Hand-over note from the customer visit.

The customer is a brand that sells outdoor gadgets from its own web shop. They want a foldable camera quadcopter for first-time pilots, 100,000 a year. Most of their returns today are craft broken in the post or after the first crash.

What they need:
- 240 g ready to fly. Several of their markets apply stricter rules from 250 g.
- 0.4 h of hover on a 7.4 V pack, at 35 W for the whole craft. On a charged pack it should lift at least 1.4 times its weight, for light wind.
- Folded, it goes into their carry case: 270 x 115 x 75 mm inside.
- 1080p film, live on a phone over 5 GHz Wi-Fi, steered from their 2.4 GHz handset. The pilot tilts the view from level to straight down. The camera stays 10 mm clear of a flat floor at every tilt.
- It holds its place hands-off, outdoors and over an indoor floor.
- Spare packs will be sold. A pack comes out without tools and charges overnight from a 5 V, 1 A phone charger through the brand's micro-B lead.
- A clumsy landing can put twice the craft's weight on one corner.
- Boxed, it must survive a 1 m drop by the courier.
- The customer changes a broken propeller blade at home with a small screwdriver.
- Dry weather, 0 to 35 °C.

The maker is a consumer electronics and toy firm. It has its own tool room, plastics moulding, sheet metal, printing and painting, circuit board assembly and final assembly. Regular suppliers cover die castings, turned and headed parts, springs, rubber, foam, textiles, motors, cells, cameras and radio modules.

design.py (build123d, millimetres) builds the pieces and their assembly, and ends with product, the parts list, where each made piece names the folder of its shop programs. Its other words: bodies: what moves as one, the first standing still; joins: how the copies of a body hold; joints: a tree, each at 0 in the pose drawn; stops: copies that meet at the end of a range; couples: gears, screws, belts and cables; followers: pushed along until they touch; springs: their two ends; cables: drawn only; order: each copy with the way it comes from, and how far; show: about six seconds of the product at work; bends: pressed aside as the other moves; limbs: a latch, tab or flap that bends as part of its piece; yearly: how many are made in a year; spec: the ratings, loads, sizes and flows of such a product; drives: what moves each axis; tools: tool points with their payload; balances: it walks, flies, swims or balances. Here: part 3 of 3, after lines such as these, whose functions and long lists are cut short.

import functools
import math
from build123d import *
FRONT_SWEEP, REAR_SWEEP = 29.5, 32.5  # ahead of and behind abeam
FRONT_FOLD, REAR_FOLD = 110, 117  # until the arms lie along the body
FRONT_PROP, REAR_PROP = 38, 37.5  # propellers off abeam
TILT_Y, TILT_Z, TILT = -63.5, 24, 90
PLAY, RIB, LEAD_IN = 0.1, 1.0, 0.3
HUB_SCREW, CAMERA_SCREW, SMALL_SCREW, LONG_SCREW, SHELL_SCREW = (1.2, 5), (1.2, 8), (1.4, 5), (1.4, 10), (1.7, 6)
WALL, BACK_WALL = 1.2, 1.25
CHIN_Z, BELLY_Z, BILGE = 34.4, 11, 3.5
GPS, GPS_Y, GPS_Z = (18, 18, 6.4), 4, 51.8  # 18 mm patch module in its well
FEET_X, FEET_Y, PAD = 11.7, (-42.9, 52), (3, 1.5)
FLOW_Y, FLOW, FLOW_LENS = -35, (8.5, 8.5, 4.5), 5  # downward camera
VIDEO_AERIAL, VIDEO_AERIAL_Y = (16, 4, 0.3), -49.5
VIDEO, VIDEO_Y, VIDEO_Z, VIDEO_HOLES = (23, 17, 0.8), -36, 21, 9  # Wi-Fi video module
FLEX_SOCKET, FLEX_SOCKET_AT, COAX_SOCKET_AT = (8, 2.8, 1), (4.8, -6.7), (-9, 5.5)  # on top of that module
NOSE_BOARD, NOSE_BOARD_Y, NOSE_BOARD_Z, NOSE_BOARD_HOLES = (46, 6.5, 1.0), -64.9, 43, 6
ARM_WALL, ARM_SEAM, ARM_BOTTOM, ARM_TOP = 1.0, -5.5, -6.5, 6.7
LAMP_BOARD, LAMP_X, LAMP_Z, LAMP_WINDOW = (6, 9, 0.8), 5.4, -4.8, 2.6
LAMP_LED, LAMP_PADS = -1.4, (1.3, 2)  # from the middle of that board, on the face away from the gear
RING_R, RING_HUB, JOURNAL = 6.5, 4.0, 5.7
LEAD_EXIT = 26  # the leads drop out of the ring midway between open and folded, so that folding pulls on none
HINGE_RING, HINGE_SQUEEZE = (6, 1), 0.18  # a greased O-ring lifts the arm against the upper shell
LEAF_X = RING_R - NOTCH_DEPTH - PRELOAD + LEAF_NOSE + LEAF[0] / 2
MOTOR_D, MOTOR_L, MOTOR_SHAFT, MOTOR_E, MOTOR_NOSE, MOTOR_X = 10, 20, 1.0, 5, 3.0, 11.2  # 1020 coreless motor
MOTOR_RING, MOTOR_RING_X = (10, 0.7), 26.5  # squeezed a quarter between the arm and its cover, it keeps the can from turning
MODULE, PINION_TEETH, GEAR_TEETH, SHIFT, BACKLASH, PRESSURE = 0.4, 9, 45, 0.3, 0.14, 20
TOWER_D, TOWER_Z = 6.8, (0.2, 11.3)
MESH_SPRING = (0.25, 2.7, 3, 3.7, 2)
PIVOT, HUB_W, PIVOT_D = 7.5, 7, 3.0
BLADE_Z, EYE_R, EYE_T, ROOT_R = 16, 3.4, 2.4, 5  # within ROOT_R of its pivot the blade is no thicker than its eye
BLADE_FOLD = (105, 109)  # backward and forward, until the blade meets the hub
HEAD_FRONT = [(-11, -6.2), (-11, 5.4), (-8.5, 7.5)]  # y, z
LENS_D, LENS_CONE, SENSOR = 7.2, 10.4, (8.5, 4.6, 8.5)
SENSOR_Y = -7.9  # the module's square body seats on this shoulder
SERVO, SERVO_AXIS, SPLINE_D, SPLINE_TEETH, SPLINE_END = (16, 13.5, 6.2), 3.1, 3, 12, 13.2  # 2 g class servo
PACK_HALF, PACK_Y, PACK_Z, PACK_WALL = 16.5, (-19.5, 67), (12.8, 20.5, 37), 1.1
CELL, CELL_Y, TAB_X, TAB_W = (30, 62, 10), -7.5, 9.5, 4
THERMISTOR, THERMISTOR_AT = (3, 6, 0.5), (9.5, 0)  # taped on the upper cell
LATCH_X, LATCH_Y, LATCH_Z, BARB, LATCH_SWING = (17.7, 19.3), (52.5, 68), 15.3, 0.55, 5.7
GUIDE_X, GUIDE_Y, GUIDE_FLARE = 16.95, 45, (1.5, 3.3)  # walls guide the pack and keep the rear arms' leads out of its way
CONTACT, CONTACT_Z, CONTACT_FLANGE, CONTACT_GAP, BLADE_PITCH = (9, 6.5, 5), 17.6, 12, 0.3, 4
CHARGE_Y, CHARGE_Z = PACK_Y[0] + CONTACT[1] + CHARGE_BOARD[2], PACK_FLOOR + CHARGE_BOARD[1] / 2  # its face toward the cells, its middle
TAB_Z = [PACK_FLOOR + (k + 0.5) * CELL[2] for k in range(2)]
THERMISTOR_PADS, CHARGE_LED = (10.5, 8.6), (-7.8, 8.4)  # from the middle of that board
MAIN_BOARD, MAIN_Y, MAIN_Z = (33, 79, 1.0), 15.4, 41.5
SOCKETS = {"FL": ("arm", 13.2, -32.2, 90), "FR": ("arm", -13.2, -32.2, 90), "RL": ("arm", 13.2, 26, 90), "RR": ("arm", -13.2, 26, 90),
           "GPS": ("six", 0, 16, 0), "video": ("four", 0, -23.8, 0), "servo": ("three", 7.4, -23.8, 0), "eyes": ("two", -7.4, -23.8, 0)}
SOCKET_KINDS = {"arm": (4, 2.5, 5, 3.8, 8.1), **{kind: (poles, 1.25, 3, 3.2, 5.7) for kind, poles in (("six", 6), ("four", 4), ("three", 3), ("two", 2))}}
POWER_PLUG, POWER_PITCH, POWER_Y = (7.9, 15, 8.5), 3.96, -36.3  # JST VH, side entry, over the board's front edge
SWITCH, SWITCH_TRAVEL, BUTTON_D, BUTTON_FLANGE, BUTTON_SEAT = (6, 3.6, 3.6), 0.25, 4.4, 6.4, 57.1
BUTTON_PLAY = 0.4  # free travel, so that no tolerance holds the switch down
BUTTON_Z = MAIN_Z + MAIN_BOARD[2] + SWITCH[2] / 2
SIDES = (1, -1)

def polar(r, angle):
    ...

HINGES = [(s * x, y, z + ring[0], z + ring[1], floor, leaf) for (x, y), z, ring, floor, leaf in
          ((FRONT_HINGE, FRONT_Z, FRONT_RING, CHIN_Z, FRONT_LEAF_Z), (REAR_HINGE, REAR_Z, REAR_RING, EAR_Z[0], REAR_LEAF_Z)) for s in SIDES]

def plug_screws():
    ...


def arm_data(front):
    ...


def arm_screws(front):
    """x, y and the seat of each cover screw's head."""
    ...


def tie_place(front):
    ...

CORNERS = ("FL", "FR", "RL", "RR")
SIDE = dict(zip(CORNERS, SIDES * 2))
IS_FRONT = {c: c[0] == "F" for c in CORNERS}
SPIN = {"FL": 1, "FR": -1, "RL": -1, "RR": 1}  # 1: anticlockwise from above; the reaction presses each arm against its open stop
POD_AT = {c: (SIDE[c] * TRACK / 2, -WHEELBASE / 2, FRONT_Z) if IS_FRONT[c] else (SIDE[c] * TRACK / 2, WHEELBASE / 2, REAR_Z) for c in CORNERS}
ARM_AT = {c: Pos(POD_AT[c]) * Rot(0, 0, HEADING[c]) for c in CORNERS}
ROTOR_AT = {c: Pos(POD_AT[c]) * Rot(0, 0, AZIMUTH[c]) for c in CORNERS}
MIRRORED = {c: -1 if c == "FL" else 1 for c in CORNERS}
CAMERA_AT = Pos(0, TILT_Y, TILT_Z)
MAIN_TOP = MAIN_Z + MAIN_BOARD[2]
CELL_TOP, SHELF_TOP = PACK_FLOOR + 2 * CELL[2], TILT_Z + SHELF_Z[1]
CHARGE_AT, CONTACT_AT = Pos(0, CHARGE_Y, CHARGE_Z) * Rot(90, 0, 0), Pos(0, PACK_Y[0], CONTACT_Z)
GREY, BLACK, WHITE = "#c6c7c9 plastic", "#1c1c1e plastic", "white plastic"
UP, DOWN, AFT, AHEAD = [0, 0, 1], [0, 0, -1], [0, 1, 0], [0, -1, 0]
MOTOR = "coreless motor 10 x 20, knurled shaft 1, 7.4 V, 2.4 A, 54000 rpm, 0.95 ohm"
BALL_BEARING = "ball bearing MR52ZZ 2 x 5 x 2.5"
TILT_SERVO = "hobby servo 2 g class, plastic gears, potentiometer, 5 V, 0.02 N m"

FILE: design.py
TACT_SWITCH = "tact switch, side push, 6 x 3.6, 12 V 50 mA"
RATIO = GEAR_TEETH / PINION_TEETH


def made(name, material, finish, **more):
    return {name: {"folder": name.lower().replace(" ", "_"), "material": material, "finish": finish, **more}}


def unit(name, bought, material, finish, grams, **more):
    return {name: {"bought": bought, "material": material, "finish": finish, "grams": grams, **more}}


def screws(size, *names):
    return {f"{name} screw": {"bought": "TAPPING {}x{}".format(*size), "finish": "nickel"} for name in names}


def copies(name, first, count=1):
    return [f"{name}-{first + k}" for k in range(count)]


def point(place, *xyz):
    return [round(v, 3) for v in (place * Pos(*xyz)).position]


def way(place, *xyz):
    return [round(v, 5) for v in (place * Pos(*xyz)).position - place.position]


def put(names, direction=None, travel=30):
    return {"put": [names] if isinstance(names, str) else names, **({"from": direction, "travel": travel} if direction else {})}


def group(name, *steps):
    return {"group": name, "steps": list(steps)}


bodies, joins, joints, stops, couples, drives, bends, springs, sub_assemblies = {"frame": ["Lower shell-1"]}, [], [], [], [], [], [], [], []
packed = {}  # where rotors and blades stand when the arms fold
for c in CORNERS:
    packed[f"rotor {c}"] = SIDE[c] * (8 - FRONT_SWEEP - FRONT_PROP if IS_FRONT[c] else REAR_SWEEP + REAR_PROP)
    if not IS_FRONT[c]:
        packed[f"blade {c} {2 if SIDE[c] > 0 else 1}"] = SIDE[c] * 90
for n, c in enumerate(CORNERS, 1):
    front, hand, pair = IS_FRONT[c], "left" if SIDE[c] > 0 else "right", 2 * n - 1
    beam, lid = (f"Front arm {hand}-1", f"Front cover {hand}-1") if front else (f"Rear arm-{n - 2}", f"Rear cover-{n - 2}")
    lens = [] if front else [f"Lamp dome-{n - 2}"]
    vanes = copies("Blade CCW" if SPIN[c] > 0 else "Blade CW", 1 if front else 3, 2)
    outers, inners, axis, fold = copies("Bearing outer", pair, 2), copies("Bearing inner", pair, 2), way(ARM_AT[c], 1, 0, 0), FRONT_FOLD if front else REAR_FOLD
    bodies[f"arm {c}"] = [beam, lid, *lens, f"Lamp board-{n}", f"Cable tie-{n}", f"Carrier-{n}", f"Motor can-{n}", f"Motor ring-{n}", *outers,
                          *(name for kind in ("Carrier", "Cover", "Pod") for name in copies(f"{kind} screw", pair, 2))]
    bodies[f"motor {c}"] = [f"Motor shaft-{n}", f"Pinion-{n}"]
    bodies[f"rotor {c}"] = [f"Rotor shaft-{n}", f"Crown gear-{n}", *inners, f"Mesh spring-{n}", f"Hub lower-{n}", f"Hub upper-{n}", f"Cross screw-{n}", *copies("Pivot screw", pair, 2)]
    joins += [[f"Motor can-{n}", f"Carrier-{n}", "press"], [f"Pinion-{n}", f"Motor shaft-{n}", "press"], [f"Crown gear-{n}", f"Rotor shaft-{n}", "press"],
              [f"Lamp board-{n}", lid, "glue"], *([ring, f"Carrier-{n}", "press"] for ring in outers), *([name, lid, "glue"] for name in lens)]
    first = {k: v for k, v in packed.items() if c in k or front and f"R{c[1]}" in k} | ({f"fold R{c[1]}": REAR_FOLD} if front else {})
    joints += [{"name": f"fold {c}", "type": "hinge", "on": "frame", "moves": f"arm {c}", "at": list(HINGES[n - 1][:3]), "axis": [0, 0, SIDE[c] if front else -SIDE[c]],
                "range": [0, fold], "after": first, "holds_by": [f"Detent leaf-{n}", beam]},
               {"name": f"rotor {c}", "type": "hinge", "on": f"arm {c}", "moves": f"rotor {c}", "at": list(POD_AT[c]), "axis": UP},
               {"name": f"motor {c}", "type": "hinge", "on": f"arm {c}", "moves": f"motor {c}", "at": point(ARM_AT[c], MOTOR_X, 0, 0), "axis": axis}]
    for k, vane in enumerate(vanes, 1):
        bodies[f"blade {c} {k}"] = [vane]
        joints.append({"name": f"blade {c} {k}", "type": "hinge", "on": f"rotor {c}", "moves": f"blade {c} {k}", "at": point(ROTOR_AT[c], SIDES[k - 1] * PIVOT, 0, BLADE_Z),
                       "axis": UP, "range": [-BLADE_FOLD[0], BLADE_FOLD[1]] if SPIN[c] > 0 else [-BLADE_FOLD[1], BLADE_FOLD[0]], "slack": True})
    stops += [{"joint": f"fold {c}", "at": at, "between": [beam, "Lower shell-1"]} for at in (0, fold)]
    bends.append([f"Detent leaf-{n}", beam])
    springs.append({"copy": f"Mesh spring-{n}", **{end: [f"rotor {c}", point(ROTOR_AT[c], 0, 0, TOWER_Z[1] + z)] for end, z in (("from", 0), ("to", MESH_SPRING[-1]))}})
    couples.append({"follows": f"motor {c}", "drive": f"rotor {c}", "ratio": RATIO, "between": [f"Pinion-{n}", f"Crown gear-{n}"]})
    drives.append({"joint": f"rotor {c}", "by": [f"Motor can-{n}", f"Motor shaft-{n}"], "rated": 0.007, "peak": 0.013, "speed": 7500 * 6})
    sub_assemblies += [
        group(f"motor {c}", put([f"Motor can-{n}", f"Motor shaft-{n}"]), put(f"Pinion-{n}", way(ARM_AT[c], -1, 0, 0), 8)),
        group(f"drive {c}", put(f"Carrier-{n}"), put([outers[0], inners[0]], DOWN, 8), put([outers[1], inners[1]], UP, 8), put(f"@motor {c}", axis, 20),
              put(f"Motor ring-{n}", axis, 8)),
        group(f"gear {c}", put(f"Rotor shaft-{n}"), put(f"Crown gear-{n}", UP, 25)),
        group(f"cover {c}", put(lid), put(f"Lamp board-{n}", UP, 8), *(put(name, DOWN, 8) for name in lens)),
        group(f"arm {c}", put(beam), put(f"@drive {c}", DOWN, 22), put(copies("Carrier screw", pair, 2), DOWN, 18), put(f"@gear {c}", DOWN, 28),
              {"put": [f"Cable tie-{n}"], "in_place": "tied"}, put(f"@cover {c}", DOWN, 10), put(copies("Cover screw", pair, 2) + copies("Pod screw", pair, 2), DOWN, 14)),
        group(f"propeller {c}", put(f"Hub upper-{n}"), put(vanes, DOWN, 8), put(f"Hub lower-{n}", DOWN, 8), put(copies("Pivot screw", pair, 2), DOWN, 8))]

PLUGS = [*copies("Arm plug", 1, 4), "GPS plug-1", "Video plug-1", "Servo plug-1", "Eye plug-1", "Power plug-1"]
bodies["camera"] = ["Camera front-1", "Camera back-1", "Camera module-1", "Servo case-1", *copies("Camera screw", 1, 2)]
bodies["pack"] = ["Pack tray-1", "Pack lid-1", *copies("Cell", 1, 2), "Thermistor-1", "Charge board-1", "Pack socket-1", "USB socket-1", *copies("Pack screw", 1, 4)]
limbs = [{"name": f"latch {hand}", "of": "Pack tray-1", "at": [s * sum(LATCH_X) / 2, LATCH_Y[0] + 1.5, LATCH_Z], "axis": [0, 0, s], "range": [0, LATCH_SWING],
          "box": [[min(s * (PACK_HALF + 0.6), s * 21), LATCH_Y[0] + 2, LATCH_Z - 1], [max(s * (PACK_HALF + 0.6), s * 21), LATCH_Y[1] + 1, PACK_Z[1] + 1]]}
         for s, hand in zip(SIDES, ("left", "right"))]
bodies["button"], bodies["plunger"] = ["Power button-1"], ["Switch plunger-1"]
joints += [{"name": "tilt", "type": "hinge", "on": "frame", "moves": "camera", "at": [0, TILT_Y, TILT_Z], "axis": [1, 0, 0], "range": [0, TILT]},
           {"name": "power", "type": "slide", "on": "frame", "moves": "button", "at": [0, BUTTON_SEAT, BUTTON_Z], "axis": AHEAD, "range": [-BUTTON_PLAY, SWITCH_TRAVEL]},
           {"name": "switch", "type": "slide", "on": "frame", "moves": "plunger", "at": [0, BUTTON_SEAT, BUTTON_Z], "axis": AHEAD, "range": [0, SWITCH_TRAVEL]},
           {"name": "pack", "type": "slide", "on": "frame", "moves": "pack", "at": [0, PACK_Y[1], PACK_Z[1]], "axis": [0, 1, 0], "range": [0, PACK_Y[1] - PACK_Y[0]],
            "comes_out": True, "after": {limb["name"]: LATCH_SWING for limb in limbs}, "holds_by": ["Pack tray-1", "Lower shell-1"]}]
stops += [{"joint": "pack", "at": 0, "between": ["Pack tray-1", "Lower shell-1"]},
          {"joint": "power", "at": -BUTTON_PLAY, "between": ["Power button-1", "Upper shell-1"]}, {"joint": "power", "at": SWITCH_TRAVEL, "between": ["Power button-1", "Switch plunger-1"]},
          {"joint": "switch", "at": SWITCH_TRAVEL, "between": ["Switch plunger-1", "Switch case-1"]}]
drives.append({"joint": "tilt", "by": ["Servo output-1", "Servo case-1"], "rated": 0.007, "peak": 0.02, "speed": 60})
# Of each connector only the socket is soldered, and the lead's plug pulls out of it
joins += [*([name, "Main board-1", "solder"] for name in [*PLUGS, "Switch case-1"]), *([name, "Lower shell-1", "glue"] for name in [*copies("Pad", 1, 4), "Flow camera-1"]),
          ["Barometer foam-1", "Main board-1", "glue"], ["GPS module-1", "Upper shell-1", "glue"], ["Camera module-1", "Camera front-1", "glue"],
          ["Cell-1", "Pack tray-1", "glue"], ["Cell-2", "Cell-1", "glue"], ["Thermistor-1", "Cell-2", "glue"],
          ["Pack socket-1", "Charge board-1", "solder"], ["USB socket-1", "Charge board-1", "solder"], ["Radio aerial-1", "Main board-1", "solder"], ["Video aerial-1", "Lower shell-1", "glue"]]

# An arm's leads, with their plug on, are laid into the open underside of arm and ring, and then between the posts over which its detent leaf goes in
# The flexible leads are plugged into the top of the video module before the deck goes in; the other leads into the main board before the top goes on
# The top lies beside the body for its GPS lead; the cells' tabs are soldered in the charge board before both go into the tray
order = [
    *sub_assemblies,
    group("camera", put("Camera front-1"), put("Camera module-1", AFT, 14), put(["Servo case-1", "Servo output-1"], AFT, 10), put("Camera back-1", AFT, 14),
          put(copies("Camera screw", 1, 2), AFT, 16), put("Cheek left-1", [1, 0, 0], 28), put("Spline screw-1", [1, 0, 0], 10),
          put("Cheek right-1", [-1, 0, 0], 8), put("Bridge screw-1", [-1, 0, 0], 10)),
    group("main board", put("Main board-1"), put(PLUGS, UP, 5), put(["Switch case-1", "Switch plunger-1"], UP, 5), put(["Barometer foam-1", "Radio aerial-1"], UP, 5)),
    group("visor", put("Visor-1"), put("Nose board-1", AFT, 8), put(copies("Visor screw", 1, 2), AFT, 8)),
    group("top", put("Upper shell-1"), put("GPS module-1", UP, 12), put("Spine cover-1", UP, 12), put(copies("Spine screw", 1, 2), DOWN, 36), put("Power button-1", AHEAD, 8)),
    group("charge board", put("Charge board-1"), put(["Pack socket-1", "USB socket-1"], AHEAD, 5)),
    group("pack", put("Pack tray-1"), put("Cell-1", UP, 12), put("Cell-2", UP, 5), put("Thermistor-1", UP, 5), put("@charge board", UP, 10), put("Pack lid-1", UP, 22),
          put(copies("Pack screw", 1, 4), DOWN, 8)),
    put("Lower shell-1"), put(["Flow camera-1", "Video aerial-1"], UP, 45), put("Video module-1", UP, 35), put(copies("Video screw", 1, 2), UP, 36),
    put("Pack plug-1", UP, 36), put(copies("Plug screw", 1, 2), UP, 40),
    put(copies("Hinge ring", 1, 4), UP, 35), put(copies("Damper", 1, 4), DOWN, 8),
    put("@camera", DOWN, 35), put(copies("Damper sleeve", 1, 4), UP, 22), put(copies("Catch washer", 1, 4), UP, 18), put(copies("Damper screw", 1, 4), UP, 26),
    put("Deck-1", UP, 18), put(copies("Deck screw", 1, 4), UP, 22),
    put("@main board", UP, 12), put(copies("Board screw", 1, 4), UP, 15), *(put(f"@arm {c}", UP, 45) for c in CORNERS), put(copies("Detent leaf", 1, 4), UP, 35),
    put("@visor", UP, 18), put("@top", UP, 35), put(copies("Shell screw", 1, 6), DOWN, 50), put(copies("Pad", 1, 4), DOWN, 5),
    *(step for n, c in enumerate(CORNERS, 1) for step in (put(f"Mesh spring-{n}", UP, 8), put(f"@propeller {c}", UP, 12), put(f"Cross screw-{n}", way(ROTOR_AT[c], 0, -1, 0), 8))),
    put("@pack", AFT, 95),
]


def lead(d, colour, *stops_):
    """A cable through (body, place, point, direction)."""
    return {"d": d, "finish": f"{colour} plastic",
            "through": [[body, point(place, *at), [round(v, 3) for v in Vector(way(place, *to)).normalized()]] for body, place, at, to in stops_]}


def fixed(*rows, body="frame"):
    return [(body, Location(), at, to) for at, to in rows]


def terminal(name, pole=None):
    """The top of a plug on the main board."""
    kind, x, y, turn = SOCKETS[name]
    poles, pitch, *_, height = SOCKET_KINDS[kind]
    u, v = polar(0 if pole is None else (pole - (poles + 1) / 2) * pitch, turn)
    return x + u, MAIN_Y + y + v, MAIN_TOP + height

def arm_lead(c, pole, colour):
    """Poles 1 and 2 feed the motor, 3 and 4 the lamp. A pair passes the ring's hub on both sides, drops out of the ring and runs in under the detent leaf."""
    front, side, lamp = IS_FRONT[c], SIDE[c], pole > 2
    _, reach, ring = arm_data(front)
    s, level, groove = SIDES[pole % 2], (0.4 if front else 2.2) - 1.2 * lamp, (RING_HUB + RING_R - ARM_WALL) / 2 + 0.05
    if lamp:  # from the face of the lamp board that looks away from the gear, and along the corners beside the motor
        under = LAMP_Z - LAMP_BOARD[2] - 0.3
        run = [((LAMP_X + LAMP_PADS[0], s * LAMP_PADS[1], under), (1, s * 0.4, 0)), ((8.5, s * 3.3, under), (1, s, 0)), ((10.4, s * 4.9, -5), (1, s * 0.3, 0.2)),
               ((19, s * 5.1, -4.9), (1, 0, 0)), ((MOTOR_RING_X + 1, s * 5.1, -4.4), (1, 0, 0.2)), ((34, s * 4.4, -3), (1, -s * 0.2, 0.3))]
    else:
        run = [((MOTOR_X + MOTOR_L - 0.4, s * 2.4, 0), (1, 0, 0))]
    (x0, y0, _), (x1, y1, _), (x, y, z) = *arm_screws(front), tie_place(front)
    run += [((x0, MIRRORED[c] * y0 + s * 3, level), (1, 0, 0)), ((x - 0.5, MIRRORED[c] * y + s * 0.45, z + 0.3 - 0.75 * lamp), (1, 0, 0)), ((x1, MIRRORED[c] * y1 + s * 2.7, level), (1, 0, 0))]
    low, hand = ring[0] + 1.3 - 0.75 * lamp, -side if front else side
    run += [((reach - 11, s * 1.7, low + 1.4), (1, 0, -0.3)), ((reach - 6.5, s * 2, low + 0.2), (1, s * 0.3, -0.1))]
    exit_ = s * hand * LEAD_EXIT
    for angle in (*range(135, exit_ + 50, -45), exit_ + 32):
        run.append(((reach + polar(groove, s * angle)[0], polar(groove, s * angle)[1], low), (*polar(1, s * (angle - 90)), 0)))
    angle = s * (exit_ + 6 + 8 * lamp)
    run.append(((reach + polar(groove + 0.1, angle)[0], polar(groove + 0.1, angle)[1], ring[0] - 0.4), (*polar(1.5, angle - s * 15), -1)))
    (x, y, z), (u, v, bottom, *_) = terminal(c, pole), HINGES[CORNERS.index(c)]
    apart, leaf = (pole - 2.5) * 0.9, u - side * LEAF_X
    if front:
        inside = [((leaf, v + apart, bottom - 1.3), (-side, 0, 0)), ((side * 12, v + 1.5 + apart, bottom - 1), (-side, 0.7, 0.3)), ((side * (9.6 - apart), -35, 45), (0, 0.7, 1)),
                  ((side * (12 - apart), -27, 53.5), (side * 0.2, 1, 0.2)), ((x, y - 2.5, z + 2.8), AFT), ((x, y, z), DOWN)]
    else:  # up behind the wall that guides the pack
        shaft = side * (GUIDE_X + RIB + 0.85)
        inside = [((leaf + side * 0.4, v + apart, bottom - 1), (-side, 0, 0)), ((shaft, v + apart, bottom + 1.7), UP), ((shaft, v + apart, MAIN_Z), UP),
                  ((side * 15.6, y, z + 1.4), (-side, 0, 0.4)), ((x, y, z), (-side * 0.4, 0, -1))]
    return lead(0.5 if lamp else 0.8, colour, *((f"arm {c}", ARM_AT[c], at, to) for at, to in run), *fixed(*inside))


# Rails
#   7.4 V, 10 A: two cells, through the 10 A fuse and the protector on the charge board and the blade contacts, by a pair of 20 AWG leads to the power plug on the main board
#   5 V, 2 A: step-down converter on the main board, latched by the power button; video, GPS and servo
#   3.3 V, 0.6 A: regulator on the main board; processor, inertial sensor, barometer and receiver
#   5 V, 1 A, with the pack taken out: USB socket, its data pins open, to the charger, 0.5 A into the cells, with a thermistor on the upper cell
# Loads
#   rotor motors, 2.4 A each at most: low-side switches Q1 to Q4 with 3 A flyback diodes and a shunt each; 28 AWG pairs to the 3 A arm plugs, red and blue clockwise, black and white anticlockwise
#   pod lamps and eyes, 7.4 V, 12 mA each: switch Q5; 32 AWG pairs to the arm plugs and the eye plug
#   tilt servo with its potentiometer, 0.3 A: a timer output of the processor; three-core lead to the servo plug
#   GPS and compass: serial port and I2C bus; six-core lead with a service loop to the GPS plug
#   front and downward cameras: flexible circuits to two sockets on the video module, whose four-core lead goes to the video plug and a serial port
#   aerials: a wire on the main board for control, a coaxial lead from the video module's socket to the film aerial in the chin
# Limit: the processor reads the four shunts, and shortens a motor's pulses to hold it at 2.4 A
# Stop: it opens Q1 to Q4 on the pilot's command, after landing, at an extreme tilt, or when a blocked motor has stood at the limit for 0.2 s; pull-downs hold them open during a reset
# Hours: it counts the motors' running time, and at the set limit refuses take-off until they are changed
# Heat: while the rotors stand still, it holds the video module to a reduced picture and power
cables = [arm_lead(c, pole, colour) for c in CORNERS
          for pole, colour in enumerate((*(("red", "blue") if SPIN[c] < 0 else ("white", "black")), "orange", "brown"), 1)]
video_top, power_end, eyes_x, servo_x = VIDEO_Z + VIDEO[2], MAIN_Y + POWER_Y - POWER_PLUG[1], SOCKETS["eyes"][1], SOCKETS["servo"][1]
flex_x, flex_y, flex_z = FLEX_SOCKET_AT[0], VIDEO_Y + FLEX_SOCKET_AT[1] - FLEX_SOCKET[1] / 2, video_top + FLEX_SOCKET[2] / 2
for s, colour in zip(SIDES, ("red", "black")):
    cables += [lead(1.8, colour, *fixed(((-s * BLADE_PITCH / 2, plug_screws()[0][1], CONTACT_Z + CONTACT[2]), UP), ((-s, -29, 30), (0, -1, 0.2)), ((-s, power_end - 7, 38.5), UP),
                                        ((-s * POWER_PITCH / 2, power_end, MAIN_TOP + 3.5), AFT))),
               lead(0.5, colour, *fixed(((0, NOSE_BOARD_Y, NOSE_BOARD_Z + s * 1.8), AFT), ((eyes_x + s * 0.6, -40, 52), (0, 1, 0.2)),
                                        ((eyes_x + s * 0.6, -12, 51), AFT), (terminal("eyes", 1.5 - s / 2), DOWN))),
               lead(0.3, "black", *fixed(((THERMISTOR_AT[0] + s * 0.6, THERMISTOR_AT[1] - THERMISTOR[1] / 2, CELL_TOP + 0.3), AHEAD),
                                         ((THERMISTOR_AT[0] + s * 0.8, CELL_Y - 0.5, CELL_TOP + 0.3), AHEAD),
                                         (point(CHARGE_AT, THERMISTOR_PADS[0] + s, THERMISTOR_PADS[1], 0), AHEAD), body="pack"))]
    cables += [lead(0.2, "silver", *fixed(((s * TAB_X, CELL_Y, z), AHEAD), ((s * TAB_X, CHARGE_Y, z), AHEAD), body="pack")) for z in TAB_Z]  # the cells' tabs
cables += [
    lead(0.7, "white", *fixed(((0, GPS_Y + GPS[1] / 2 - 2.5, GPS_Z), DOWN), ((-1, 6.5, 48), AHEAD), ((-2, -1, 47.5), AHEAD), ((3, -5.5, 47.5), (1, 0, 0)), ((8, -1, 47.5), AFT),
                              ((7, 19, 48.5), AFT), ((2, 28, 52), (-0.5, 1, 0)), (terminal("GPS"), DOWN))),
    lead(0.7, "white", *fixed(((8.5, VIDEO_Y + 6, video_top), UP), ((6, -28, 42), (0, 0.2, 1)), ((5.2, -19, 51), AFT), ((2, -11, 51), (-0.6, 1, 0)), (terminal("video"), DOWN))),
    lead(0.2, "#b8741a", *fixed(((0, FLOW_Y, BELLY_Z + WALL + FLOW[2]), UP), ((2, FLOW_Y - 3, 18.5), AHEAD), ((flex_x, -43, 15.5), AHEAD), ((flex_x, flex_y - 1.2, VIDEO_Z), UP),
                                ((flex_x, flex_y, flex_z), AFT))),
    # Both leads of the camera lie in a loose loop in the nose, which pays out as it tilts down
    lead(0.2, "#b8741a", ("camera", CAMERA_AT, (-1, SENSOR_Y + SENSOR[1], 3.8), (0, 1, 0.2)), ("camera", CAMERA_AT, (-1, 7, 5.2), (0, 1, 0.6)),
         *fixed(((-2, -54, 41), (0, 1, 0.4)), ((-flex_x, -44, 43.5), AFT), ((-flex_x, -37.5, 36.5), DOWN), ((-flex_x, -41.5, 29.5), (0, -1, -0.8)),
                ((-flex_x, flex_y - 1.2, flex_z + 2), DOWN), ((-flex_x, flex_y, flex_z), AFT))),
    lead(0.7, "orange", ("camera", CAMERA_AT, (1.2, 3, SERVO[2] / 2), (0, 1, 0.7)), ("camera", CAMERA_AT, (1.2, 7, 5), (0, 1, 0.4)),
         *fixed(((3, -54, 43), (0, 1, 0.8)), ((4, -50, 51), (0, 0.2, 1)), ((5, -45, 55.5), AFT), ((6, -39.5, 49), (0, 0.2, -1)), ((servo_x - 1, -34, 43.5), AFT),
                ((servo_x, -24, 50), (0, 1, 0.5)), ((servo_x, -12, 51), AFT), (terminal("servo"), DOWN))),
    lead(0.8, "grey", *fixed(((COAX_SOCKET_AT[0], VIDEO_Y + COAX_SOCKET_AT[1], video_top + 2.2), (0, -1, 0.6)), ((-8, -42, 34), (0, -0.2, 1)), ((-7, -46, 38.5), AHEAD),
                             ((-6, VIDEO_AERIAL_Y, CHIN_Z + WALL + VIDEO_AERIAL[2]), (0, -0.3, -1)))),
]

spun = {f"rotor {c}": SPIN[c] * 360 for c in CORNERS}  # a whole turn brings every tooth through the mesh
product = {
    "name": "Folding camera quadcopter",
    "yearly": 100000,
    "pieces": {
        **{k: v for name in ("Upper shell", "Lower shell", "Spine cover", "Front arm left", "Front arm right", "Front cover left", "Front cover right", "Rear arm", "Rear cover",
                             "Power button") for k, v in made(name, "ABS", GREY).items()},
        **{k: v for name in ("Camera front", "Camera back", "Cheek left", "Cheek right") for k, v in made(name, "ABS", "#a4a5a8 plastic").items()},
        **made("Deck", "ABS", BLACK), **made("Visor", "PC", "#101012 plastic"), **made("Lamp dome", "PC", WHITE),  # smoked and opal PC that the lamps shine through
        **made("Pack tray", "PC-ABS V0", GREY), **made("Pack lid", "PC-ABS V0", GREY),
        **made("Detent leaf", "acetal (POM)", WHITE, flexible=True), **made("Damper", "silicone", "black rubber"),
        **made("Carrier", "PA6", BLACK), **made("Pinion", "acetal (POM)", WHITE), **made("Crown gear", "PA6", WHITE),
        **made("Rotor shaft", "cold-heading steel C10C", "nickel"), **made("Mesh spring", "stainless steel 304", "steel"),
        **made("Hub lower", "PA6", BLACK), **made("Hub upper", "PA6", BLACK), **made("Blade CW", "PA6", "#3e3f42 plastic"), **made("Blade CCW", "PA6", "#3e3f42 plastic"),
        **{k: v for name in ("Main board", "Nose board", "Lamp board", "Charge board") for k, v in made(name, "FR4", "green").items()},
        **unit("Motor can", MOTOR, "steel, nickel plated", "nickel", 7), **unit("Motor shaft", MOTOR, "stainless steel", "steel", 0.18),
        **unit("Bearing outer", BALL_BEARING, "bearing steel", "steel", 0.13), **unit("Bearing inner", BALL_BEARING, "bearing steel", "steel", 0.06),
        **unit("Servo case", TILT_SERVO, "PA6", BLACK, 1.9), **unit("Servo output", TILT_SERVO, "acetal (POM)", WHITE, 0.1),
        **unit("Camera module", "camera module 1080p with M7 wide-angle lens and flexible lead, 3.3 V", "glass and plastic", "#0b1416 plastic", 0.8),
        **unit("Flow camera", "optical flow camera module 720p, 3.3 V", "glass and plastic", BLACK, 0.6),
        **unit("Video module", "5 GHz Wi-Fi video module for two cameras, 5 V 0.4 A", "FR4 and tinplate", "tin", 2.2),
        **unit("GPS module", "GPS and compass module, 18 mm patch antenna, shielded, 5 V 40 mA", "ceramic and FR4", "#c9a98a plastic", 6.5),
        **unit("Cell", "lithium polymer pouch cell 103062, 3.7 V, 2000 mAh, 5 C", "cell in aluminium foil", "aluminium", 38),
        **unit("Pack socket", "battery blade socket with flange, board mounted, 2 poles, 4 mm pitch, 15 A", "PA6 and brass", BLACK, 0.5),
        **unit("Pack plug", "battery blade plug with ears, 2 poles, 4 mm pitch, 15 A", "PA6 and brass", BLACK, 0.6),
        **unit("USB socket", "USB micro-B socket, vertical, through-hole, 6.5 high, 1.8 A", "tinplate and LCP", "tin", 0.3),
        **unit("Thermistor", "film thermistor NTC 100k with leads, 3 x 6 x 0.5", "polyimide and ceramic", "#b8741a plastic", 0.03),
        **unit("Power plug", "JST VH connector, side-entry socket and plug, 2 poles, 10 A", "PA6 and brass", WHITE, 0.9),
        **unit("Arm plug", "JST EH connector, socket and plug, 4 poles, 3 A", "PA6 and brass", WHITE, 0.35),
        **{k: v for name, kind in (("GPS", "six"), ("Video", "four"), ("Servo", "three"), ("Eye", "two"))
           for k, v in unit(f"{name} plug", f"PicoBlade connector, socket and plug, {SOCKET_KINDS[kind][0]} poles, 1 A", "PA6 and brass", WHITE, 0.12).items()},
        **unit("Switch case", TACT_SWITCH, "PA6 and steel", "tin", 0.15), **unit("Switch plunger", TACT_SWITCH, "PA6", BLACK, 0.01),
        **unit("Barometer foam", "self-adhesive open-cell foam cap for a barometer, 5.4 x 5.4 x 3.5", "foam", "black foam", 0.01),
        **unit("Radio aerial", "insulated wire aerial, 2.4 GHz, 31 mm", "copper and PVC", WHITE, 0.05),
        **unit("Video aerial", "self-adhesive film aerial, 5 GHz, 16 x 4", "copper and polyimide", BLACK, 0.05),
        **unit("Cable tie", "cable tie 1.8 mm, trimmed", "PA6", WHITE, 0.02),
        **unit("Damper sleeve", "brass spacer tube 2 x 1.5 x 6", "brass", "brass", 0.07), **unit("Catch washer", "flat washer 1.5 x 5.5 x 0.3", "stainless steel", "steel", 0.05),
        **{name: {"bought": "ORING {}x{}".format(*size), "finish": "black rubber"} for name, size in (("Hinge ring", HINGE_RING), ("Motor ring", MOTOR_RING))},
        "Pad": {"bought": "FOOT {}x{}".format(*PAD), "finish": "black rubber"},
        **screws(SHELL_SCREW, "Shell", "Deck"), **screws(HUB_SCREW, "Cross", "Spline"), **screws(CAMERA_SCREW, "Camera", "Pod"), **screws(LONG_SCREW, "Damper"),
        **screws(SMALL_SCREW, "Board", "Video", "Plug", "Visor", "Spine", "Carrier", "Cover", "Pivot", "Bridge", "Pack"),
    },
    "bodies": bodies, "joins": joins, "joints": joints, "stops": stops, "couples": couples, "drives": drives, "bends": bends, "springs": springs, "limbs": limbs,
    "followers": [{"joint": "switch", "between": ["Switch plunger-1", "Power button-1"], "toward": -1}], "cables": cables, "order": order,
    "tools": [{"on": "Camera module-1", "at": [0, TILT_Y + HEAD_FRONT[0][0], TILT_Z], "payload_kg": 0}],
    "balances": True,
    "show": [
        {"move": {"power": SWITCH_TRAVEL}, "seconds": 0.1}, {"move": {"power": 0}, "seconds": 0.1}, {"light": True, "seconds": 0.2},
        {"move": {"tilt": TILT, **{k: v / 2 for k, v in spun.items()}}, "seconds": 1.5, "steady": True},
        {"move": {"tilt": 0, **spun}, "seconds": 1.5, "steady": True},
        {"move": {k: v + spun.get(k, 0) for k, v in packed.items()}, "seconds": 0.5},
        {"move": {"fold RL": REAR_FOLD, "fold RR": REAR_FOLD}, "seconds": 0.9},
        {"move": {"fold FL": FRONT_FOLD, "fold FR": FRONT_FOLD}, "seconds": 0.9},
        {"move": {"fold FL": 0, "fold FR": 0}, "seconds": 0.6},
        {"move": {"fold RL": 0, "fold RR": 0}, "seconds": 0.6},
    ],
    "spec": {"grams": 240, "volts": 7.4, "watts": 35, "run_hours": 0.4},
}
